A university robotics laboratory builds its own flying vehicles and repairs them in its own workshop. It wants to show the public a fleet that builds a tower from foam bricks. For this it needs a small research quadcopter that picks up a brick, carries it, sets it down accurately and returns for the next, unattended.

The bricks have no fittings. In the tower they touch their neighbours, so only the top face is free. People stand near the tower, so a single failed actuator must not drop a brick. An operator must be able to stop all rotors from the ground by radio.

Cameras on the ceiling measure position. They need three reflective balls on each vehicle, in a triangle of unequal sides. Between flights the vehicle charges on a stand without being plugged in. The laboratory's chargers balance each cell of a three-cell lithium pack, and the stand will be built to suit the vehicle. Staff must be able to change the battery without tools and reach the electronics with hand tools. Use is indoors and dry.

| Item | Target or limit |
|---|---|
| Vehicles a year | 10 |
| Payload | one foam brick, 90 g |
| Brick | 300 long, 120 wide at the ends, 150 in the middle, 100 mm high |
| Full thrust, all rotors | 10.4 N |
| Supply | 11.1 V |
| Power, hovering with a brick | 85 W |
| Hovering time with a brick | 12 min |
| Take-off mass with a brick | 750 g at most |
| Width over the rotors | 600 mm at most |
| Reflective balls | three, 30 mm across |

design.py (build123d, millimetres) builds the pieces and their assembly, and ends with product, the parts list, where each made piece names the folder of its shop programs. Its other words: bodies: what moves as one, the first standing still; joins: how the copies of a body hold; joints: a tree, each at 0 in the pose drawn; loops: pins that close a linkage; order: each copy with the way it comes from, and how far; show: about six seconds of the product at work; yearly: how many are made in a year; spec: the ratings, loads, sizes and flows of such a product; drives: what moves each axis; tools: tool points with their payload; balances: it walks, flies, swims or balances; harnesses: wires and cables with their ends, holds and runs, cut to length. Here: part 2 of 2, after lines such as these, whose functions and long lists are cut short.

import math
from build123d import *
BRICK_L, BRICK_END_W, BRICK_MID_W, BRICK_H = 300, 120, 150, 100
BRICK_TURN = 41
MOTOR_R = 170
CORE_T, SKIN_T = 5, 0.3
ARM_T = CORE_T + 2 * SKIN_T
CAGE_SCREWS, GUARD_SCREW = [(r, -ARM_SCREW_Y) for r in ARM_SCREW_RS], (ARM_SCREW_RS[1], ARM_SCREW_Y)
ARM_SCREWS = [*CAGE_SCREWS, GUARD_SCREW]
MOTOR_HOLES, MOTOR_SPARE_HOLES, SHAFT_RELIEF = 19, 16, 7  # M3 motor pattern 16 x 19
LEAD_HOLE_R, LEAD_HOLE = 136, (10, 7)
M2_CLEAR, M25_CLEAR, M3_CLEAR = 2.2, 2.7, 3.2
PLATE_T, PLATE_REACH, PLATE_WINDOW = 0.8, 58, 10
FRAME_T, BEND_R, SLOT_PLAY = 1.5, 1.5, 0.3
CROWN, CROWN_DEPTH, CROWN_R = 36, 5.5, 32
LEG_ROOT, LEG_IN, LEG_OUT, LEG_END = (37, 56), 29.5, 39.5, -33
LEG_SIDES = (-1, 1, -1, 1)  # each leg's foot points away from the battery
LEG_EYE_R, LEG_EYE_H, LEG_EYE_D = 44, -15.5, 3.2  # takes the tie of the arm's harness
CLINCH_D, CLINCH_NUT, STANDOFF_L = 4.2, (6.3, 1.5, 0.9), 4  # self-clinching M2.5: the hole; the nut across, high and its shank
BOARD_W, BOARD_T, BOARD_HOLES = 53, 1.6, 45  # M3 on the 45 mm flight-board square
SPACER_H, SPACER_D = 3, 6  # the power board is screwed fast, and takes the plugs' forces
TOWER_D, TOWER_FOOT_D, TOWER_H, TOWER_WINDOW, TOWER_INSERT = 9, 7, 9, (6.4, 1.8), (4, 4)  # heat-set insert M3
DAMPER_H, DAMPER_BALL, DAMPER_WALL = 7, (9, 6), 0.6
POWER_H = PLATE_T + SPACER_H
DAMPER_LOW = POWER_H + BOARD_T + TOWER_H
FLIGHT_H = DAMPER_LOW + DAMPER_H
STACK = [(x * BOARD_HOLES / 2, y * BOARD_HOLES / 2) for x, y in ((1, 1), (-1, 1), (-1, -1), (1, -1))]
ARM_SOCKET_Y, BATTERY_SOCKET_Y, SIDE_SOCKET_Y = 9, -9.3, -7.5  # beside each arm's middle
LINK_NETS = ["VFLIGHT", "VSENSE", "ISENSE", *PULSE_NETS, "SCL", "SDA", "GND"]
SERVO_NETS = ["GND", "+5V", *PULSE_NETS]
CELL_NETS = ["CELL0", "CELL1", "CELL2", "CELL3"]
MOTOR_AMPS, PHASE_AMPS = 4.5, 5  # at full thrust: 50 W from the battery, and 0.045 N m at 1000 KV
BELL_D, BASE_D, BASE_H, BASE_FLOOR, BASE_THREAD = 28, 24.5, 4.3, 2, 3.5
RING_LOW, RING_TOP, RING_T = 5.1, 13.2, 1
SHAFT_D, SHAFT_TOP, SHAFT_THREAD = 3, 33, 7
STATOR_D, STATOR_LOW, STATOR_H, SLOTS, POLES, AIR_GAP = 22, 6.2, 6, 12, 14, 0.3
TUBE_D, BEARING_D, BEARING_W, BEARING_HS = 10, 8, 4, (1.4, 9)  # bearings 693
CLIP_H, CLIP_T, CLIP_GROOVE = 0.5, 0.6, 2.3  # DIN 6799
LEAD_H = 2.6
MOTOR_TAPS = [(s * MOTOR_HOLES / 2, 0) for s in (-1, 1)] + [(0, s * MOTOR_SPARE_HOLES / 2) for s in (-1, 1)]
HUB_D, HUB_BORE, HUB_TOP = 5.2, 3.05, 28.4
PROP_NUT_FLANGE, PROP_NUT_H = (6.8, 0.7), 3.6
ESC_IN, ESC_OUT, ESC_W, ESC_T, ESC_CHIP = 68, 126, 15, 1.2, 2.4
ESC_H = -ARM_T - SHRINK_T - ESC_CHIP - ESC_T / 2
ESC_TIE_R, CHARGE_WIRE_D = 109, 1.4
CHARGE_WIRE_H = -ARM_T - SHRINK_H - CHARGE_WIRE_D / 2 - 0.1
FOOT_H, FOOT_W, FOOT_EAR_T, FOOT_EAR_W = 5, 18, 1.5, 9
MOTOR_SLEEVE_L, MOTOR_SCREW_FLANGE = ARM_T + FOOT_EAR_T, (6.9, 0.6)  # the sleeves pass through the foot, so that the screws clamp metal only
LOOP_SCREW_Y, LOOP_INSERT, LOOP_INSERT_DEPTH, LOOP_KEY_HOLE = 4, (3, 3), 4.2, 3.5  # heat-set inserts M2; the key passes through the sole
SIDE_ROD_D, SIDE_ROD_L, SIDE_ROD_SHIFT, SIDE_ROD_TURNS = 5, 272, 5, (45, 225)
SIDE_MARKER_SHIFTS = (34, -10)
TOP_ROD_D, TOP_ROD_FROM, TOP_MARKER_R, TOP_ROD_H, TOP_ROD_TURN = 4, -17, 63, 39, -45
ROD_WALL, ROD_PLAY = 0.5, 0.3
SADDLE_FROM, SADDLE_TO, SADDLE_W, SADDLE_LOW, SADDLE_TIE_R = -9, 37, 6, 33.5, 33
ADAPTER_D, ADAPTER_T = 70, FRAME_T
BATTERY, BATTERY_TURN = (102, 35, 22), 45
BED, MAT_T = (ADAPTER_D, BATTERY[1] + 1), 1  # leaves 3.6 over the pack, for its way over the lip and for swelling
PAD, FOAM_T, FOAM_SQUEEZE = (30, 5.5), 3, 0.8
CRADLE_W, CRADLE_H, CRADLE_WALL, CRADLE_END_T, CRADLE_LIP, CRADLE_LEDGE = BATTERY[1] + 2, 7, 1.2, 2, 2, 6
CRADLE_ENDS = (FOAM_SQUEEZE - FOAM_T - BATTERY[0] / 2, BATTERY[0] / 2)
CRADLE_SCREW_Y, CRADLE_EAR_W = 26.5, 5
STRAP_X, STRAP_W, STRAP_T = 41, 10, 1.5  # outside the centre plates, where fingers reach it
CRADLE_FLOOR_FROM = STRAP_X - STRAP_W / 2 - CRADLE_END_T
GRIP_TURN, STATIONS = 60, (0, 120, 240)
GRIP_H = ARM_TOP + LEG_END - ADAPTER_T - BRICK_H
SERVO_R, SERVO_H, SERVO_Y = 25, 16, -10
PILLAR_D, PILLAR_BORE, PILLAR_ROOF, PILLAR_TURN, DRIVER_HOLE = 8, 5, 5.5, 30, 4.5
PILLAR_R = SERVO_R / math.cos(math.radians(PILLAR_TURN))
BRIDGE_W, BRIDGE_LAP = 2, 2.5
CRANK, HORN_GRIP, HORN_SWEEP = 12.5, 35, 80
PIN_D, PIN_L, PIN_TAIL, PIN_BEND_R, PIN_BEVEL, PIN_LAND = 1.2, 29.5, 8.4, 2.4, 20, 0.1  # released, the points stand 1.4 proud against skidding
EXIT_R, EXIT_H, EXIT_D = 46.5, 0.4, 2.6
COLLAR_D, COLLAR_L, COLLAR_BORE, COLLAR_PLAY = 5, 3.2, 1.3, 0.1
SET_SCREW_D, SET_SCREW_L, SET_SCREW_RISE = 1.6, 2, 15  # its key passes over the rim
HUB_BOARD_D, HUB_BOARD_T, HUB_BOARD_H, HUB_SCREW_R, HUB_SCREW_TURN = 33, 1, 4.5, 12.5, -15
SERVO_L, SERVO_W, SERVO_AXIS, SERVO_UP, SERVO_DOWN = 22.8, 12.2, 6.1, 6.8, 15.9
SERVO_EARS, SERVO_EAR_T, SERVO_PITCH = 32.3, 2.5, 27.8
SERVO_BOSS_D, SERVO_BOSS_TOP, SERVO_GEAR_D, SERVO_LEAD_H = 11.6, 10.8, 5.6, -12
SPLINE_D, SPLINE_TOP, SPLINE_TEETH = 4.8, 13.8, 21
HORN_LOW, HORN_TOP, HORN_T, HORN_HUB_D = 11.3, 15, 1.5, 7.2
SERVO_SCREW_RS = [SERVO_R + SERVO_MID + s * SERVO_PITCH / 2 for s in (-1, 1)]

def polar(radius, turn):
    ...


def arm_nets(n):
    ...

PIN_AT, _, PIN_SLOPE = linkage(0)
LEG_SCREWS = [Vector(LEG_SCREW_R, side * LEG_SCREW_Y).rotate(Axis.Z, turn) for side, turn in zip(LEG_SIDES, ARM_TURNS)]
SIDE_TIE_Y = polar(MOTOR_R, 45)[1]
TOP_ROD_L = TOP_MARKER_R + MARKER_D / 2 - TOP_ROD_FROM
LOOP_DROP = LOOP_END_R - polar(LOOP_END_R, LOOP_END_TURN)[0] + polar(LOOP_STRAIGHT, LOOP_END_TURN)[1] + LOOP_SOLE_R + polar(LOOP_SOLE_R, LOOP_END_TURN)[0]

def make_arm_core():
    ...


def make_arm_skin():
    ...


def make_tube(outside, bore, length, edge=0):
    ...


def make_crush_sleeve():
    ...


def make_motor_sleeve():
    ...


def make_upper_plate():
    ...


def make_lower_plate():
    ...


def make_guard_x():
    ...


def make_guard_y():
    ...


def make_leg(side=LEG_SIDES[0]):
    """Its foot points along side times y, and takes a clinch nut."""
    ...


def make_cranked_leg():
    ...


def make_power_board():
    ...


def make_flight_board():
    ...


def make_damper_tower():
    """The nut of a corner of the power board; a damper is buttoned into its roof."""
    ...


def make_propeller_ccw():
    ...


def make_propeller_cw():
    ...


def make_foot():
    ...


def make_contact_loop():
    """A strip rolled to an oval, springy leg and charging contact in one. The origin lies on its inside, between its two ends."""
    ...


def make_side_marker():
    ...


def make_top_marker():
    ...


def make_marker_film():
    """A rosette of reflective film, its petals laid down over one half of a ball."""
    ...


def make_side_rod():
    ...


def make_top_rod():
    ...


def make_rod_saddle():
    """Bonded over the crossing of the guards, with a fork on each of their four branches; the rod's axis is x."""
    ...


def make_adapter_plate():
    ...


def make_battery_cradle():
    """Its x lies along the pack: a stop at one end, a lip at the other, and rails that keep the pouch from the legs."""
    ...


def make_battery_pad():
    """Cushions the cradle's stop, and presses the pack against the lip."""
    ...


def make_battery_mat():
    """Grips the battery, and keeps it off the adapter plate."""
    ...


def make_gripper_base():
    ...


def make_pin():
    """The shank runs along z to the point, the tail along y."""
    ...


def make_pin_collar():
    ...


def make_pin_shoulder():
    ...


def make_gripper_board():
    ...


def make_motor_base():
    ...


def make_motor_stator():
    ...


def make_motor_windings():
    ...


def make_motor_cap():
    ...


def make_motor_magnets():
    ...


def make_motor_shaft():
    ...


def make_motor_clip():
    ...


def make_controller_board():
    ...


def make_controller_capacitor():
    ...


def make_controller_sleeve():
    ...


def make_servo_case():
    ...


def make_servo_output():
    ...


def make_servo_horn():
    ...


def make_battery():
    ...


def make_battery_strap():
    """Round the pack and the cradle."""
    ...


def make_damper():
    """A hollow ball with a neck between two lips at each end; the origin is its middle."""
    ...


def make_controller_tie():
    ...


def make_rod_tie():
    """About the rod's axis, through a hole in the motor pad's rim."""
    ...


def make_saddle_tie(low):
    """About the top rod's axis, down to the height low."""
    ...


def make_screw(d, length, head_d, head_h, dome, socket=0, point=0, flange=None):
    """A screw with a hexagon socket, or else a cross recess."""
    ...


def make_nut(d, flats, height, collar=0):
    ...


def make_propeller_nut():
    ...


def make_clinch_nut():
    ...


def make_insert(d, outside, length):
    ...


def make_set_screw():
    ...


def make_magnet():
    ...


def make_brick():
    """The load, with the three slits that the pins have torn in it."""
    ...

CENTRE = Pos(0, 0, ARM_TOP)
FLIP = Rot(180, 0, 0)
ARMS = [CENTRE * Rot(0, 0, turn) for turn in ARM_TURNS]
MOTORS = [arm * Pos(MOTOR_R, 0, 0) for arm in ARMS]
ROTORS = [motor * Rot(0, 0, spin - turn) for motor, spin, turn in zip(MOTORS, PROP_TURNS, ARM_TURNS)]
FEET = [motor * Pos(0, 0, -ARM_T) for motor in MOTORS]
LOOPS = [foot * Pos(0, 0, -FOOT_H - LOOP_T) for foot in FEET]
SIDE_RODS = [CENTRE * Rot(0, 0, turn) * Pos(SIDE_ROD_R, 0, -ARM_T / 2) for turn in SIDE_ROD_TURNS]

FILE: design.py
TOP_ROD = CENTRE * Rot(0, 0, TOP_ROD_TURN) * Pos(0, 0, TOP_ROD_H)
MARKERS = [*[rod * Pos(0, shift, 0) * Rot(90, 0, 0) for rod, shift in zip(SIDE_RODS, SIDE_MARKER_SHIFTS)], TOP_ROD * Pos(TOP_MARKER_R, 0, 0) * Rot(0, 90, 90)]
CORNERS = [CENTRE * Pos(x, y) for x, y in STACK]
ADAPTER = CENTRE * Pos(0, 0, LEG_END - ADAPTER_T)
BAY = CENTRE * Pos(0, 0, LEG_END) * Rot(0, 0, BATTERY_TURN)
SOLE = Pos(0, 0, BRICK_H) * Rot(0, 0, GRIP_TURN)
GRIPS = [SOLE * Rot(0, 0, turn) for turn in STATIONS]
SERVOS = [grip * Pos(SERVO_R, SERVO_Y, SERVO_H) * Rot(-90, 0, 0) for grip in GRIPS]
HORNS = [servo * Rot(0, 0, HORN_GRIP) for servo in SERVOS]
PINS = [grip * Pos(PIN_AT.X, 0, PIN_AT.Y) * Rot(0, 90 + PIN_SLOPE, 0) for grip in GRIPS]
COLLARS = [grip * Pos(PIN_AT.X, SERVO_Y + HORN_TOP + COLLAR_PLAY, PIN_AT.Y) * Rot(0, -SET_SCREW_RISE, 0) * Rot(-90, 0, 0) for grip in GRIPS]
PILLARS = [grip * Pos(*polar(PILLAR_R, PILLAR_TURN), GRIP_H) for grip in GRIPS]

if __name__ == "__main__":
    arm_core, arm_skin, crush_sleeve, motor_sleeve, leg = make_arm_core(), make_arm_skin(), make_crush_sleeve(), make_motor_sleeve(), make_leg()
    cranked_leg, clinch_nut, standoff = make_cranked_leg(), make_clinch_nut(), make_tube(CLINCH_D, 2.5, STANDOFF_L)
    motor_base, stator, windings, cap = make_motor_base(), make_motor_stator(), make_motor_windings(), make_motor_cap()
    magnets, shaft, clip = make_motor_magnets(), make_motor_shaft(), make_motor_clip()
    flux_ring = make_tube(BELL_D, BELL_D - 2 * RING_T, RING_TOP - RING_LOW)
    outer_ring, inner_ring = make_tube(BEARING_D, 4.5, BEARING_W), make_tube(4.4, SHAFT_D, BEARING_W)
    shaft_washer = make_tube(4.2, SHAFT_D, BEARING_HS[0] - CLIP_H - CLIP_T)
    propeller_cw, propeller_ccw = make_propeller_cw(), make_propeller_ccw()
    controller, capacitor, shrink = make_controller_board(), make_controller_capacitor(), make_controller_sleeve()
    controller_tie, rod_tie = make_controller_tie(), make_rod_tie()
    foot, contact_loop, magnet = make_foot(), make_contact_loop(), make_magnet()
    side_rod, side_marker, marker_film = make_side_rod(), make_side_marker(), make_marker_film()
    servo_case, servo_output, servo_horn, pin, pin_collar = make_servo_case(), make_servo_output(), make_servo_horn(), make_pin(), make_pin_collar()
    pin_shoulder, damper, damper_tower, spacer = make_pin_shoulder(), make_damper(), make_damper_tower(), make_tube(SPACER_D, M3_CLEAR, SPACER_H)
    tower_insert, loop_insert = make_insert(3, *TOWER_INSERT), make_insert(2, *LOOP_INSERT)
    arm_screw, motor_screw = make_screw(2.5, 12, 4.7, 1.4, 1.2, socket=1.5), make_screw(3, 10, 5.2, 1.65, 1, socket=2, flange=MOTOR_SCREW_FLANGE)
    stack_screw, loop_screw, leg_screw = make_screw(3, 10, 5.7, 1.65, 1.4, socket=2), make_screw(2, 4, 3.8, 2, 0.2, socket=1.5), make_screw(2.5, 5, 4.7, 1.4, 1.2, socket=1.5)
    gripper_screw, horn_screw, set_screw = make_screw(2.5, 6, 4.5, 2.5, 0.25, socket=2), make_screw(2, 5, 4, 1.6, 0.8), make_set_screw()
    servo_screw, board_screw = make_screw(1.9, 8, 3.6, 1.58, 0.6, point=1.5), make_screw(1.9, 5, 3.6, 1.58, 0.6, point=1.5)
    lock_nut_m25, propeller_nut = make_nut(2.5, 5, 2, collar=0.75), make_propeller_nut()

    assembly = Compound(children=[
        CENTRE * make_upper_plate(),  # Upper plate-1
        CENTRE * Pos(0, 0, -ARM_T - PLATE_T) * make_lower_plate(),  # Lower plate-1
        ARMS[0] * make_guard_x(),  # Guard X-1
        ARMS[1] * make_guard_y(),  # Guard Y-1
        *[arm * leg for arm in ARMS[0::2]],  # Leg
        *[arm * cranked_leg for arm in ARMS[1::2]],  # Cranked leg
        *[arm * Pos(0, 0, -SKIN_T - CORE_T) * arm_core for arm in ARMS],  # Arm core
        *[arm * Pos(0, 0, h) * arm_skin for arm in ARMS for h in (-SKIN_T, -ARM_T)],  # Arm skin
        *[arm * Pos(x, y, -ARM_T) * crush_sleeve for arm in ARMS for x, y in ARM_SCREWS],  # Crush sleeve
        *[place * Pos(s * MOTOR_HOLES / 2, 0, -FOOT_EAR_T) * motor_sleeve for place in FEET for s in (-1, 1)],  # Motor sleeve
        *[arm * Pos(x, y, PLATE_T) * arm_screw for arm in ARMS for x, y in CAGE_SCREWS],  # Arm screw
        *[arm * Pos(x, y, -ARM_T - PLATE_T - FRAME_T) * FLIP * lock_nut_m25 for arm in ARMS for x, y in CAGE_SCREWS],  # Arm nut
        *[arm * Pos(*GUARD_SCREW, PLATE_T + FRAME_T) * arm_screw for arm in ARMS],  # Guard screw
        *[arm * Pos(*GUARD_SCREW, -ARM_T - PLATE_T) * FLIP * lock_nut_m25 for arm in ARMS],  # Guard nut
        CENTRE * Pos(0, 0, POWER_H) * make_power_board(),  # Power board-1
        CENTRE * Pos(0, 0, FLIGHT_H) * make_flight_board(),  # Flight board-1
        *[corner * Pos(0, 0, DAMPER_LOW + DAMPER_H / 2) * damper for corner in CORNERS],  # Damper
        *[corner * Pos(0, 0, PLATE_T) * spacer for corner in CORNERS],  # Spacer
        *[corner * FLIP * stack_screw for corner in CORNERS],  # Stack screw
        *[corner * Pos(0, 0, POWER_H + BOARD_T) * damper_tower for corner in CORNERS],  # Damper tower
        *[corner * Pos(0, 0, POWER_H + BOARD_T) * FLIP * tower_insert for corner in CORNERS],  # Tower insert
        *[motor * motor_base for motor in MOTORS],  # Motor base
        *[motor * stator for motor in MOTORS],  # Motor stator
        *[motor * windings for motor in MOTORS],  # Motor windings
        *[motor * Pos(0, 0, h) * outer_ring for motor in MOTORS for h in BEARING_HS],  # Motor bearing outer
        *[rotor * Pos(0, 0, h) * inner_ring for rotor in ROTORS for h in BEARING_HS],  # Motor bearing inner
        *[rotor * cap for rotor in ROTORS],  # Motor cap
        *[rotor * Pos(0, 0, RING_LOW) * flux_ring for rotor in ROTORS],  # Motor flux ring
        *[rotor * magnets for rotor in ROTORS],  # Motor magnets
        *[rotor * shaft for rotor in ROTORS],  # Motor shaft
        *[rotor * Pos(0, 0, CLIP_H + CLIP_T) * shaft_washer for rotor in ROTORS],  # Motor washer
        *[rotor * Pos(0, 0, CLIP_H) * clip for rotor in ROTORS],  # Motor clip
        *[rotor * propeller_cw for rotor in ROTORS[0::2]],  # Propeller CW
        *[rotor * propeller_ccw for rotor in ROTORS[1::2]],  # Propeller CCW
        *[rotor * Pos(0, 0, HUB_TOP) * propeller_nut for rotor in ROTORS],  # Propeller nut
        *[arm * Pos(0, 0, ESC_H) * controller for arm in ARMS],  # Motor controller
        *[arm * Pos(0, 0, ESC_H) * capacitor for arm in ARMS],  # Controller capacitor
        *[arm * Pos(0, 0, ESC_H) * shrink for arm in ARMS],  # Controller sleeve
        *[arm * Pos(ESC_TIE_R, 0, 0) * controller_tie for arm in ARMS],  # Controller tie
        *[place * foot for place in FEET],  # Foot
        *[place * Pos(s * MOTOR_HOLES / 2, 0, -FOOT_EAR_T) * FLIP * motor_screw for place in FEET for s in (-1, 1)],  # Motor screw
        *[place * contact_loop for place in LOOPS],  # Contact loop
        *[place * Pos(0, s * LOOP_SCREW_Y, 0) * FLIP * loop_screw for place in LOOPS for s in (-1, 1)],  # Loop screw
        *[place * Pos(0, s * LOOP_SCREW_Y, -FOOT_H) * FLIP * loop_insert for place in FEET for s in (-1, 1)],  # Loop insert
        *[place * Pos(0, 0, -LOOP_DROP) * magnet for place in LOOPS],  # Contact magnet
        *[rod * Pos(0, SIDE_ROD_SHIFT + SIDE_ROD_L / 2, 0) * Rot(90, 0, 0) * side_rod for rod in SIDE_RODS],  # Side rod
        *[place * side_marker for place in MARKERS[:2]],  # Side marker
        *[rod * Pos(0, s * SIDE_TIE_Y, 0) * Rot(0, 0, -90) * rod_tie for rod in SIDE_RODS for s in (-1, 1)],  # Rod tie
        TOP_ROD * make_rod_saddle(),  # Rod saddle-1
        TOP_ROD * Pos(TOP_ROD_FROM, 0, 0) * Rot(0, 90, 0) * make_top_rod(),  # Top rod-1
        MARKERS[2] * make_top_marker(),  # Top marker-1
        *[place * Rot(turn, 0, 0) * marker_film for place in MARKERS for turn in (0, 180)],  # Marker film
        TOP_ROD * make_saddle_tie(CROWN - CROWN_DEPTH),  # Crown tie-1
        TOP_ROD * Pos(SADDLE_TIE_R, 0, 0) * make_saddle_tie(SADDLE_LOW),  # Saddle tie-1
        ADAPTER * make_adapter_plate(),  # Adapter plate-1
        *[ADAPTER * Pos(place) * FLIP * leg_screw for place in LEG_SCREWS],  # Leg screw
        *[ADAPTER * Pos(place) * Pos(0, 0, ADAPTER_T + FRAME_T) * clinch_nut for place in LEG_SCREWS],  # Leg nut
        BAY * make_battery_cradle(),  # Battery cradle-1
        *[BAY * Pos(0, s * CRADLE_SCREW_Y, -ADAPTER_T) * FLIP * servo_screw for s in (-1, 1)],  # Cradle screw
        BAY * Pos(CRADLE_ENDS[0], 0, CRADLE_H - PAD[1] / 2) * Rot(0, 90, 90) * make_battery_pad(),  # Battery pad-1
        BAY * Pos(CRADLE_FLOOR_FROM - BED[0] / 2, 0, 0) * make_battery_mat(),  # Battery mat-1
        BAY * Pos(0, 0, MAT_T) * make_battery(),  # Battery-1
        BAY * Pos(STRAP_X, 0, 0) * make_battery_strap(),  # Battery strap-1
        SOLE * make_gripper_base(),  # Gripper base-1
        *[pillar * Pos(0, 0, -PILLAR_ROOF) * FLIP * gripper_screw for pillar in PILLARS],  # Gripper screw
        *[pillar * Pos(0, 0, ADAPTER_T) * FLIP * standoff for pillar in PILLARS],  # Gripper standoff
        SOLE * Pos(0, 0, HUB_BOARD_H) * make_gripper_board(),  # Gripper board-1
        *[grip * Pos(*polar(HUB_SCREW_R, HUB_SCREW_TURN), HUB_BOARD_H + HUB_BOARD_T) * board_screw for grip in GRIPS],  # Board screw
        *[servo * servo_case for servo in SERVOS],  # Servo case
        *[servo * Pos(r - SERVO_R, 0, SERVO_EAR_T) * servo_screw for servo in SERVOS for r in SERVO_SCREW_RS],  # Servo screw
        *[horn * servo_output for horn in HORNS],  # Servo output
        *[horn * servo_horn for horn in HORNS],  # Servo horn
        *[horn * Pos(0, 0, HORN_TOP) * horn_screw for horn in HORNS],  # Horn screw
        *[place * pin for place in PINS],  # Pin
        *[place * pin_collar for place in COLLARS],  # Pin collar
        *[place * Pos(0, 0, -HORN_T - 2 * COLLAR_PLAY) * FLIP * pin_shoulder for place in COLLARS],  # Pin shoulder
        *[place * Pos(PIN_D / 2 + SET_SCREW_L, 0, COLLAR_L / 2) * Rot(0, 90, 0) * set_screw for place in COLLARS],  # Collar screw
        Pos(0, 0, BRICK_H) * Rot(0, 0, BRICK_TURN) * make_brick(),  # Brick-1
    ])


# ---------------------------------------------------------------- product

def at(place, x=0, y=0, z=0):
    return [round(v, 3) for v in (place * Pos(x, y, z)).position]


def way(place, x, y, z):
    return [round(v, 5) for v in ((place * Pos(x, y, z)).position - place.position).normalized()]


def copies(name, count, lot=1):
    """The lot-th set of so many copies."""
    return [f"{name}-{count * (lot - 1) + k + 1}" for k in range(count)]


def made(folder, material, finish, **more):
    return {"folder": folder, "material": material, "finish": finish, **more}


def bought(name, material, finish, grams, **more):
    return {"bought": name, "material": material, "finish": finish, "grams": grams, **more}


def put(names, side, travel=30):
    return {"put": [names] if isinstance(names, str) else names, "from": side, "travel": travel}


def tied(name):
    return {"put": [name], "in_place": "tied"}


UP, DOWN = [0, 0, 1], [0, 0, -1]
FOUR, THREE = (1, 2, 3, 4), (1, 2, 3)
MOTOR = "brushless outrunner motor 2206, 1000 KV, 11.1 V 80 W, shaft 3"
CONTROLLER = "sensorless brushless motor controller 11.1 V 10 A, I2C with time-out, in shrink sleeve"
SERVO = "hobby servo micro 9 g, plastic gears, 0.15 N m, short horn"
TIE = "cable tie 2.5 x 100, nylon, 80 N"
PROPELLER = "two-blade propeller 8 inch, {}, flexible moulded nylon, balanced, bore 3, two drive pegs"
ROD = "carbon-fibre tube {:g} x {:g}, pultruded, cut to {:g}"
FLAT_SHEET, BENT_SHEET = "aluminium 7075-T6", "aluminium 5052-H32"
CARBON, BRONZE = "#1c1c1e plastic", "#9a8d7c anodised"

pieces = {
    "Upper plate": made("upper_plate", FLAT_SHEET, "black anodised"),
    "Lower plate": made("lower_plate", FLAT_SHEET, "black anodised"),
    "Guard X": made("guard_x", BENT_SHEET, BRONZE),
    "Guard Y": made("guard_y", BENT_SHEET, BRONZE),
    "Leg": made("leg", BENT_SHEET, BRONZE),
    "Cranked leg": made("cranked_leg", BENT_SHEET, BRONZE),
    "Arm core": made("arm_core", "cedar", "#2a2826 paint"),
    "Arm skin": made("arm_skin", FLAT_SHEET, "black anodised"),
    "Crush sleeve": made("crush_sleeve", "aluminium 6061-T6", "aluminium"),
    "Motor sleeve": made("motor_sleeve", "aluminium 6061-T6", "aluminium"),
    "Power board": made("power_board", "FR4", "#1e2420 plastic"),
    "Flight board": made("flight_board", "FR4", "#1e2420 plastic"),
    "Gripper board": made("gripper_board", "FR4", "green plastic"),
    "Damper tower": made("damper_tower", "PA12", "black plastic"),
    "Foot": made("foot", "PA12", "dark grey plastic"),
    "Contact loop": made("contact_loop", "stainless spring steel 301", "stainless steel"),
    "Side marker": made("side_marker", "PA12", "white plastic"),
    "Top marker": made("top_marker", "PA12", "white plastic"),
    "Rod saddle": made("rod_saddle", "PA12", "black plastic"),
    "Adapter plate": made("adapter_plate", BENT_SHEET, BRONZE),
    "Battery cradle": made("battery_cradle", "PA12", "#77787a plastic"),
    "Battery pad": made("battery_pad", "foam", "dark grey foam"),
    "Battery mat": made("battery_mat", "rubber", "black rubber"),
    "Gripper base": made("gripper_base", "PA12", "white plastic"),
    "Pin": made("pin", "spring steel", "steel"),
    "Pin collar": made("pin_collar", "brass C360", "brass"),
    "Pin shoulder": made("pin_shoulder", "brass C360", "brass"),
    **{f"Propeller {hand}": bought(PROPELLER.format(hand), "pa6", "#6b6b68 plastic", 5) for hand in ("CW", "CCW")},
    "Side rod": bought(ROD.format(SIDE_ROD_D, SIDE_ROD_D - 2 * ROD_WALL, SIDE_ROD_L), "carbon fibre", CARBON, 3),
    "Top rod": bought(ROD.format(TOP_ROD_D, TOP_ROD_D - 2 * ROD_WALL, TOP_ROD_L), "carbon fibre", CARBON, 0.8),
    "Marker film": bought("retroreflective glass-bead film for motion capture, self-adhesive, die-cut rosette", "PVC", "#c9c6c0 plastic", 0.35, flexible=True),
    "Motor base": bought(MOTOR, "aluminium", "black anodised", 3.2,
                         threads=[{"male": False, "d": 3, "pitch": 0.5, "from": [x, y, 0], "to": [x, y, BASE_THREAD]} for x, y in MOTOR_TAPS]),
    "Motor stator": bought(MOTOR, "silicon steel", "steel", 5.5),
    "Motor windings": bought(MOTOR, "copper", "copper", 3.2),
    "Motor bearing outer": bought(MOTOR, "bearing steel", "steel", 0.6),
    "Motor bearing inner": bought(MOTOR, "bearing steel", "steel", 0.2),
    "Motor cap": bought(MOTOR, "aluminium", "black anodised", 3.0),
    "Motor flux ring": bought(MOTOR, "steel", "#26285c paint", 4.8),
    "Motor magnets": bought(MOTOR, "neodymium", "nickel", 4.6),
    "Motor shaft": bought(MOTOR, "stainless steel", "steel", 1.7,
                          threads=[{"male": True, "d": 3, "pitch": 0.5, "from": [0, 0, SHAFT_TOP - SHAFT_THREAD], "to": [0, 0, SHAFT_TOP]}]),
    "Motor washer": bought(MOTOR, "brass", "brass", 0.02),
    "Motor clip": bought(MOTOR, "spring steel", "blackened steel", 0.08),
    "Motor controller": bought(CONTROLLER, "FR4", "#3a2c26 plastic", 4.3),
    "Controller capacitor": bought(CONTROLLER, "tantalum in epoxy", "#d09a4a plastic", 0.4),
    "Controller sleeve": bought(CONTROLLER, "PVC", "clear", 0.6),
    "Servo case": bought(SERVO, "pa6, glass-filled", "black plastic", 8.0),
    "Servo output": bought(SERVO, "pom", "white plastic", 0.6,
                           threads=[{"male": False, "d": 2, "pitch": 0.4, "from": [0, 0, SPLINE_TOP], "to": [0, 0, SPLINE_TOP - 5]}]),
    "Servo horn": bought("servo horn, single arm, 21 teeth", "pom", "white plastic", 0.3),
    "Battery": bought("lithium polymer battery pack 3S 11.1 V 2100 mAh 20C, with balance lead", "lithium polymer", "#77787a plastic", 160),
    "Battery strap": bought("hook-and-loop strap 10 x 150", "fabric", "black fabric", 1),
    "Damper": bought("silicone damping ball 9 x 7 for flight controllers, 30 Shore A, necks 4", "silicone", "dark grey rubber", 0.25),
    "Spacer": bought("aluminium round spacer M3 x 3, plain, outside 6", "aluminium", "aluminium", 0.16),
    **{name: bought(TIE, "pa66", "white plastic", 0.2, flexible=True) for name in ("Controller tie", "Rod tie", "Crown tie")},
    "Saddle tie": bought(TIE, "pa66", "black plastic", 0.2, flexible=True),
    "Contact magnet": {"bought": "MAGNET 3x1"},
    **{name: {"bought": "ISO7380 M2.5x12", "finish": "blackened steel"} for name in ("Arm screw", "Guard screw")},
    **{name: {"bought": "ISO10511 M2.5"} for name in ("Arm nut", "Guard nut")},
    "Stack screw": {"bought": "ISO7380 M3x10", "finish": "blackened steel"},
    "Tower insert": {"bought": "INSERT M3x4"},
    "Motor screw": bought("flanged button head screw M3 x 10, ISO 7380-2", "steel", "blackened steel", 0.8,
                          threads=[{"male": True, "d": 3, "pitch": 0.5, "from": [0, 0, 0], "to": [0, 0, -10]}]),
    "Propeller nut": bought("flanged lock nut M3, all nylon", "pa66", "white plastic", 0.1,
                            threads=[{"male": False, "d": 3, "pitch": 0.5, "from": [0, 0, 0], "to": [0, 0, PROP_NUT_H]}]),
    "Loop screw": {"bought": "ISO4762 M2x4", "finish": "stainless steel"},
    "Loop insert": {"bought": "INSERT M2x3"},
    "Leg screw": {"bought": "ISO7380 M2.5x5", "finish": "blackened steel"},
    "Leg nut": {"bought": "CLINCH M2.5"},
    "Gripper screw": {"bought": "ISO4762 M2.5x6"},
    "Gripper standoff": {"bought": "STANDOFF M2.5x4"},
    "Horn screw": {"bought": "ISO7045 M2x5"},
    "Collar screw": {"bought": "ISO4026 M1.6x2"},
    **{name: {"bought": "TAPPING 1.9x8"} for name in ("Servo screw", "Cradle screw")},
    "Board screw": {"bought": "TAPPING 1.9x5"},
    "Brick": bought("polyurethane foam brick 300 x 150 x 100", "polyurethane foam", "#b9b190 plastic", 90, prop=True),
}


def motor_fixed(n):
    return [f"Motor base-{n}", f"Motor stator-{n}", f"Motor windings-{n}", *copies("Motor bearing outer", 2, n)]


def motor_bell(n):
    return [f"Motor {part}-{n}" for part in ("cap", "flux ring", "magnets", "shaft", "washer", "clip")] + copies("Motor bearing inner", 2, n)


def sleeves(n):
    return copies("Crush sleeve", len(ARM_SCREWS), n) + copies("Motor sleeve", 2, n)


def propeller(n):
    return f"Propeller {'CW' if n % 2 else 'CCW'}-{(n + 1) // 2}"


def leg_of(n):
    return f"{'Leg' if n % 2 else 'Cranked leg'}-{(n + 1) // 2}"


def covered(n):
    """The steps that lay the film on the n-th marker."""
    return [{"put": [BALLS[n - 1]]}, *[put(film, way(MARKERS[n - 1], 0, 0, side)) for film, side in zip(copies("Marker film", 2, n), (1, -1))]]


BALLS = ["Side marker-1", "Side marker-2", "Top marker-1"]
bodies = {"frame": ["Upper plate-1"], "brick": ["Brick-1"]}
joins, joints, loops, drives = [], [], [], []
for n, motor in zip(FOUR, MOTORS):
    bodies[f"rotor {n}"] = [*motor_bell(n), propeller(n), f"Propeller nut-{n}"]
    joints.append({"name": f"rotor {n}", "type": "hinge", "on": "frame", "moves": f"rotor {n}", "at": at(motor, z=STATOR_LOW), "axis": UP})
    drives.append({"joint": f"rotor {n}", "by": [f"Motor stator-{n}", f"Motor magnets-{n}"], "rated": 0.045, "peak": 0.065, "speed": 7500 * 6})
    top_skin = f"Arm skin-{2 * n - 1}"
    joins += [[name, f"Arm core-{n}", "glue"] for name in copies("Arm skin", 2, n) + sleeves(n)]
    joins += [[name, f"Foot-{n}", "press"] for name in copies("Loop insert", 2, n)]
    joins += [[f"Contact magnet-{n}", f"Contact loop-{n}", "glue"],
              [f"Leg nut-{n}", leg_of(n), "press"], [f"Tower insert-{n}", f"Damper tower-{n}", "press"],
              [f"Damper-{n}", f"Damper tower-{n}", "snap"], [f"Damper-{n}", "Flight board-1", "snap"],
              [f"Controller tie-{n}", top_skin, "tie"], [f"Controller tie-{n}", f"Controller sleeve-{n}", "tie"],
              [f"Rod tie-{n}", top_skin, "tie"], [f"Rod tie-{n}", f"Side rod-{(n + 1) // 2}", "tie"]]
for n, grip, pin_place in zip(THREE, GRIPS, PINS):
    tangent = way(grip, 0, -1, 0)
    bodies[f"horn {n}"] = [f"Servo output-{n}", f"Servo horn-{n}", f"Horn screw-{n}"]
    bodies[f"pin {n}"] = [f"Pin-{n}", f"Pin shoulder-{n}", f"Pin collar-{n}", f"Collar screw-{n}"]
    joins += [[f"Pin shoulder-{n}", f"Pin-{n}", "solder"], [f"Gripper standoff-{n}", "Adapter plate-1", "press"]]
    horn_y = SERVO_Y + HORN_TOP - HORN_T / 2
    joints += [{"name": f"servo {n}", "type": "hinge", "on": "frame", "moves": f"horn {n}", "at": at(grip, SERVO_R, -2, SERVO_H), "axis": tangent, "range": [0, HORN_SWEEP]},
               {"name": f"pin {n}", "type": "hinge", "on": f"horn {n}", "moves": f"pin {n}", "at": at(grip, PIN_AT.X, horn_y, PIN_AT.Y), "axis": tangent}]
    loops.append({"between": [f"pin {n}", "frame"], "type": "slot", "at": at(grip, EXIT_R, 0, EXIT_H), "axis": tangent, "along": way(pin_place, 0, 0, 1)})
    drives.append({"joint": f"servo {n}", "by": [f"Servo case-{n}", f"Servo output-{n}"], "rated": 0.05, "peak": 0.15, "speed": 500})
joins += [[film, ball, "glue"] for n, ball in zip(THREE, BALLS) for film in copies("Marker film", 2, n)]
joins += [["Side marker-1", "Side rod-1", "glue"], ["Side marker-2", "Side rod-2", "glue"], ["Top marker-1", "Top rod-1", "glue"],
          ["Rod saddle-1", "Guard X-1", "glue"], ["Rod saddle-1", "Guard Y-1", "glue"], ["Top rod-1", "Rod saddle-1", "glue"],
          ["Crown tie-1", "Top rod-1", "tie"], ["Crown tie-1", "Guard X-1", "tie"],
          ["Saddle tie-1", "Top rod-1", "tie"], ["Saddle tie-1", "Rod saddle-1", "tie"],
          ["Battery mat-1", "Adapter plate-1", "glue"], ["Battery pad-1", "Battery cradle-1", "glue"],
          ["Battery strap-1", "Battery-1", "tie"], ["Battery strap-1", "Battery cradle-1", "tie"]]  # closed on itself by hook and loop
RELEASED = {f"servo {n}": HORN_SWEEP for n in THREE}
GRIPPED = {f"servo {n}": 0 for n in THREE}
joints.append({"name": "brick", "type": "slide", "on": "frame", "moves": "brick", "at": at(SOLE), "axis": DOWN, "range": [0, 120], "comes_out": True, "lifted": True, "after": RELEASED})

# Screws without a lock nut (motor, stack, loop, leg, gripper and collar screws) go in with threadlocker.
# Guard, top rod and marker lift off together by four screws, which frees the boards; arms and cage stay fast.
order = [{"put": ["Lower plate-1"]}]
for n in FOUR:
    top_skin, bottom_skin = copies("Arm skin", 2, n)
    order += [{"group": f"arm {n}", "steps": [{"put": [bottom_skin]}, put(f"Arm core-{n}", UP), put(top_skin, UP), put(sleeves(n), DOWN)]}, put(f"@arm {n}", UP)]
order += [put("Upper plate-1", UP), put(copies("Arm screw", 8), UP)]
for n, arm, side in zip(FOUR, ARMS, LEG_SIDES):
    clinch = {"put": [f"Leg nut-{n}"], "path": [[0, 0, 5], [20 * v for v in way(arm, 0, side, 0)]]}
    order += [{"group": f"leg {n}", "steps": [{"put": [leg_of(n)]}, clinch]}, put(f"@leg {n}", DOWN)]
order += [put(copies("Arm nut", 8), DOWN), put(copies("Spacer", 4), UP), put("Power board-1", UP)]
for n in FOUR:
    order += [{"group": f"tower {n}", "steps": [{"put": [f"Damper tower-{n}"]}, put(f"Tower insert-{n}", DOWN), put(f"Damper-{n}", UP)]},
              put(f"@tower {n}", UP), put(f"Stack screw-{n}", DOWN, 45)]
order += [put("Flight board-1", UP)]
for n, arm in zip(FOUR, ARMS):
    order += [
        {"group": f"foot {n}", "steps": [{"put": [f"Foot-{n}"]}, put(copies("Loop insert", 2, n), DOWN)]},
        put(motor_fixed(n) + motor_bell(n), UP), put(f"@foot {n}", DOWN), put(copies("Motor screw", 2, n), DOWN),
        put([f"Motor controller-{n}", f"Controller capacitor-{n}", f"Controller sleeve-{n}"], DOWN), tied(f"Controller tie-{n}"),
        put(f"Contact loop-{n}", DOWN), {"put": copies("Loop screw", 2, n), "path": [[0, 0, -6], [20 * v for v in way(arm, 1, 0, 0)]]},
        {"put": [f"Contact magnet-{n}"], "path": [[0, 0, 3], [20 * v for v in way(arm, 1, 0, 0)]]}]
order += [
    {"group": "battery bed", "steps": [
        {"put": ["Adapter plate-1"]}, put(copies("Gripper standoff", 3), UP), put("Battery cradle-1", UP), put(copies("Cradle screw", 2), DOWN),
        put("Battery mat-1", UP), put("Battery pad-1", UP)]},
    put("@battery bed", DOWN), put(copies("Leg screw", 4), DOWN)]
gripper_steps = [{"put": ["Gripper base-1"]}, put("Gripper board-1", UP), put(copies("Board screw", 3), UP)]
for n, grip, pin_place, collar in zip(THREE, GRIPS, PINS, COLLARS):
    outward = way(grip, 0, 1, 0)
    gripper_steps += [
        {"group": f"needle {n}", "steps": [{"put": [f"Pin-{n}"]}, put(f"Pin shoulder-{n}", outward)]}, put(f"@needle {n}", way(pin_place, 0, 0, -1), 60),
        {"put": [f"Servo case-{n}", f"Servo output-{n}"], "path": [[(BRIDGE_LAP + 0.5) * v for v in outward], [0, 0, 30]]}, put(copies("Servo screw", 2, n), outward, 70),
        {"put": [f"Servo horn-{n}"], "path": [[5.2 * v for v in outward], [0, 0, 30]]},
        {"put": [f"Horn screw-{n}"], "path": [[21 * v for v in outward], [0, 0, 30]]},
        {"put": [f"Pin collar-{n}"], "path": [[4 * v for v in outward], [0, 0, 30]]}, put(f"Collar screw-{n}", way(collar, 1, 0, 0))]
order += [{"group": "gripper", "steps": gripper_steps}, put("@gripper", DOWN), put(copies("Gripper screw", 3), DOWN, 40)]
order += [{"group": f"marker {n}", "steps": covered(n)} for n in THREE]
for n, rod in zip((1, 2), SIDE_RODS):
    order += [{"group": f"side rod {n}", "steps": [{"put": [f"Side rod-{n}"]}, put(f"@marker {n}", way(rod, 0, -1, 0), 160)]},
              put(f"@side rod {n}", way(rod, 1, 0, 0)), *map(tied, copies("Rod tie", 2, n))]
order += [
    put("Guard X-1", UP, 50), put("Guard Y-1", UP, 50), put(copies("Guard screw", 4), UP, 50), put(copies("Guard nut", 4), DOWN),
    put("Rod saddle-1", UP), {"group": "top rod", "steps": [{"put": ["Top rod-1"]}, put("@marker 3", way(TOP_ROD, 1, 0, 0), 40)]},
    put("@top rod", UP), tied("Crown tie-1"), tied("Saddle tie-1"),
    {"put": ["Battery-1"], "path": [[0, 0, CRADLE_LIP + 0.2], [110 * v for v in way(BAY, 1, 0, 0)]]}, tied("Battery strap-1"),
    put([propeller(n) for n in FOUR], UP), put(copies("Propeller nut", 4), UP), put("Brick-1", DOWN)]

# Rails:   11.1 V from the battery: 8 A hovering, 19 A at full thrust, 29 A for an instant; by AWG12 and XT60 to a 30 A fuse and the shunt.
#          The pack has no cut-off, which would drop the vehicle: its voltage is watched, and a low one starts a landing.
#          5 V, 3 A for the servos, from the power board's converter behind a 1.5 A fuse.
#          3.3 V, 0.5 A from the flight board's own converter, which takes 11.1 V by a 0.5 A fuse and "Link": no fault of the gripper reaches it.
# Motors:  each has its controller under the arm; 4.5 A by its own slow 6.3 A fuse, and I2C, come by "Arm n"; the phases go by "Motor leads n".
# Servos:  each has its own pulse, which goes from the flight board by "Link" and "Gripper lead" to the gripper board, and on by "Servo lead n".
#          Each has a 1 A fuse there, so that two still lift the brick when one has burnt out.
# Sensors: gyros on the flight board; battery voltage and current on the power board, by "Link".
# Charge:  each contact loop reaches one cell tap by its arm's harness, a 3 A fuse and "Balance lead".
# Stop:    the panic button is on the ground and acts by the command radio. A controller stops its motor when the bus falls silent.
#          The battery plug isolates the drives, the balance plug the loops. There are no brakes, and the rotors have no encoders.


def socket(board, ref):
    return {"board": f"{board}-1", "ref": ref}


def wire_end(copy, by, place, point, out, row, **more):
    return {"on": copy, "by": by, "at": at(place, *point), "out": way(place, *out), "row": way(place, *row), **more}


def route(place, *points):
    return [at(place, *point) for point in points]


def straight_through(nets, size, colours, amps):
    return [[net, f"a.{k}", f"b.{k}", f"{size} {colour}", load] for k, (net, colour, load) in enumerate(zip(nets, colours, amps), 1)]


harnesses = []

for n, arm, loop, colour in zip(FOUR, ARMS, LOOPS, ("black", "yellow", "red", "blue")):
    plus, minus, charge, clock, data = [(net, f"plug.{pin}") for pin, net in arm_nets(n).items()]
    harnesses += [
        {"name": f"Arm {n}", "after": f"Controller tie-{n}",
         "ends": {"plug": {**socket("Power board", f"J{n}"), "keyed": "reaches only the socket at its own arm", "amps": 7},  # contacts 43030 on AWG20, two loaded
                  "esc": wire_end(f"Motor controller-{n}", "solder", arm, (ESC_IN, 0, ESC_H), (-1, 0, 0), (0, 1, 0), pitch=2.5),
                  "loop": wire_end(f"Contact loop-{n}", "ring M2", loop, (0, LOOP_SCREW_Y, 0), (-1, 0, 0), (0, 0, -1), after=f"Contact loop-{n}")},
         "holds": {"leg": {"tie": leg_of(n), "at": at(arm, LEG_EYE_R, 3, LEG_EYE_H - 4), "along": way(arm, 1, 0, 0)},
                   "tie": {"by": f"Controller tie-{n}", "at": at(arm, ESC_TIE_R, 0, CHARGE_WIRE_H), "along": way(arm, 1, 0, 0)}},
         "runs": [["plug", 51, *route(arm, (43, 13, 7), (42, 16, -2), (38, 13, -12), (37, 6, -18)), "leg", 27, "esc"],
                  ["leg", 67, at(arm, 75, 1, -14), "tie", 53, *route(arm, (121, 1, -15), (138, 4, -15)), "loop"]],
         "wires": [[*plus, "esc.1", "AWG20 silicone red", MOTOR_AMPS], [*minus, "esc.2", "AWG20 silicone black", MOTOR_AMPS],
                   [*charge, "loop.1", f"AWG24 silicone {colour}", 2],
                   [*clock, "esc.3", "AWG28 silicone white", 0.01], [*data, "esc.4", "AWG28 silicone grey", 0.01]]},
        {"name": f"Motor leads {n}", "after": f"Controller tie-{n}",
         "ends": {"a": wire_end(f"Motor base-{n}", "lead", arm, (MOTOR_R - BELL_D / 2, 0, LEAD_H), (-1, 0, 0), (0, 1, 0), pitch=1.8),
                  "b": wire_end(f"Motor controller-{n}", "solder", arm, (ESC_OUT, 0, ESC_H), (1, 0, 0), (0, 1, 0), pitch=3)},
         "holds": {"sleeve": {"at": at(arm, 151, 0, LEAD_H), "along": way(arm, -1, 0, 0)}},
         "runs": [{"via": ["a", 5, "sleeve"], "cover": "shrink"},
                  {"via": ["sleeve", 32, *route(arm, (142.5, 0, 6), (138, 0, 3.5), (LEAD_HOLE_R, 0, -ARM_T / 2), (133, 0, -8.5)), "b"], "dressed": True}],
         "wires": straight_through([f"{phase}{n}" for phase in "UVW"], "AWG22 silicone", ["black"] * 3, [PHASE_AMPS] * 3)}]
for n, grip, servo in zip(THREE, GRIPS, SERVOS):  # the servos' own leads, shortened and crimped anew
    harnesses.append(
        {"name": f"Servo lead {n}", "after": "Collar screw-3",
         "ends": {"a": {**socket("Gripper board", f"J{n}"), "keyed": "cut short, it reaches only its own header"},
                  "b": wire_end(f"Servo case-{n}", "lead", servo, (-SERVO_AXIS, 0, SERVO_LEAD_H), (-1, 0, 0), (0, 1, 0), pitch=1)},
         "runs": [["a", 30, *route(grip, (4, -15, 25.5), (6, -19.5, 21), (11, -21.5, 16.5)), "b"]],
         "wires": straight_through(["GND", f"SERVO{n}", f"PWM{n}"], "AWG28", ("brown", "red", "orange"), (0.7, 0.7, 0.01))})
harnesses += [
    {"name": "Link", "after": "Flight board-1",
     "ends": {"a": socket("Power board", "J8"), "b": socket("Flight board", "J1")},
     "runs": [["a", 36, at(CENTRE, SIDE_SOCKET_Y, -42, 16), "b"]],  # slack, so that it carries no shake past the dampers
     "wires": straight_through(LINK_NETS, "AWG28 silicone", ["red"] + ["white"] * 7 + ["black"], [0.2] + [0.01] * 7 + [0.2])},
    {"name": "Gripper lead", "after": "Collar screw-3",
     "ends": {"a": {**socket("Power board", "J7"), "after": "Gripper screw-3"}, "b": socket("Gripper board", "J4")},
     "holds": {"leg": {"tie": "Leg-1", "at": at(CENTRE, 42.5, -2.8, -23), "along": DOWN, "after": "Gripper screw-3"}},
     "runs": [{"via": ["a", 50, *route(CENTRE, (37, -13, 6), (39, -15, -5), (41, -7, -16)), "leg",
                       70, *route(CENTRE, (44, -5, -33), (37, -8, -41), (18, -4, -41), (5, -1, -41)), "b"], "cover": "twisted"}],
     "wires": straight_through(SERVO_NETS, "AWG24 silicone", ("brown", "red", "orange", "yellow", "white"), (2.1, 2.1, 0.01, 0.01, 0.01))},
    {"name": "Battery lead", "after": "Battery strap-1",
     "ends": {"a": socket("Power board", "J5"),
              "b": wire_end("Battery-1", "lead", BAY, (BATTERY[0] / 2, -4, MAT_T + 13), (1, 0, 0), (0, 1, 0), pitch=5)},
     "runs": [["a", 95, *route(CENTRE, (17, 64, 8), (36, 68, 2), (52, 54, -12)), "b"]],
     "wires": straight_through(["GND", "BAT"], "AWG12 silicone", ("black", "red"), [4 * MOTOR_AMPS + 1] * 2)},
    {"name": "Balance lead", "after": "Battery strap-1",
     "ends": {"a": socket("Power board", "J6"),
              "b": wire_end("Battery-1", "lead", BAY, (BATTERY[0] / 2 - 3, BATTERY[1] / 2, MAT_T + 11), (0, 1, 0), (0, 0, 1), pitch=1.5)},
     "runs": [["a", 115, *route(CENTRE, (-39, 12, 7), (-38, 26, -4), (-24, 46, -18), (0, 56, -23)), "b"]],
     "wires": straight_through(CELL_NETS, "AWG24 silicone", ("black", "yellow", "red", "blue"), [2] * 4)}]


def spun(turns):
    return {f"rotor {n}": 360 * turns * (-1) ** n for n in FOUR}


product = {
    "name": "Brick-laying research quadcopter",
    "yearly": 10,
    "pieces": pieces,
    "bodies": bodies,
    "joins": joins,
    "joints": joints,
    "loops": loops,
    "drives": drives,
    "tools": [{"on": "Gripper base-1", "at": at(SOLE), "payload_kg": 0.09}],
    "balances": True,
    "order": order,
    "harnesses": harnesses,
    "show": [
        {"move": spun(4), "seconds": 1, "steady": True},
        {"move": {**spun(7), **RELEASED}, "seconds": 0.8, "steady": True},
        {"move": {**spun(13), "brick": 100}, "seconds": 1.4, "steady": True},
        {"move": {**spun(18), "brick": 0}, "seconds": 1.2, "steady": True},
        {"move": {**spun(21), **GRIPPED}, "seconds": 0.8, "steady": True},
        {"move": spun(25), "seconds": 1, "steady": True}],
    "spec": {"grams": 460 + 70 + 90,
             "volts": 11.1, "watts": 85, "run_hours": 0.2,  # hovering with a brick
             "loads": [{"on": f"Motor base-{n}", "newtons": 2.6, "way": UP} for n in FOUR]},
}
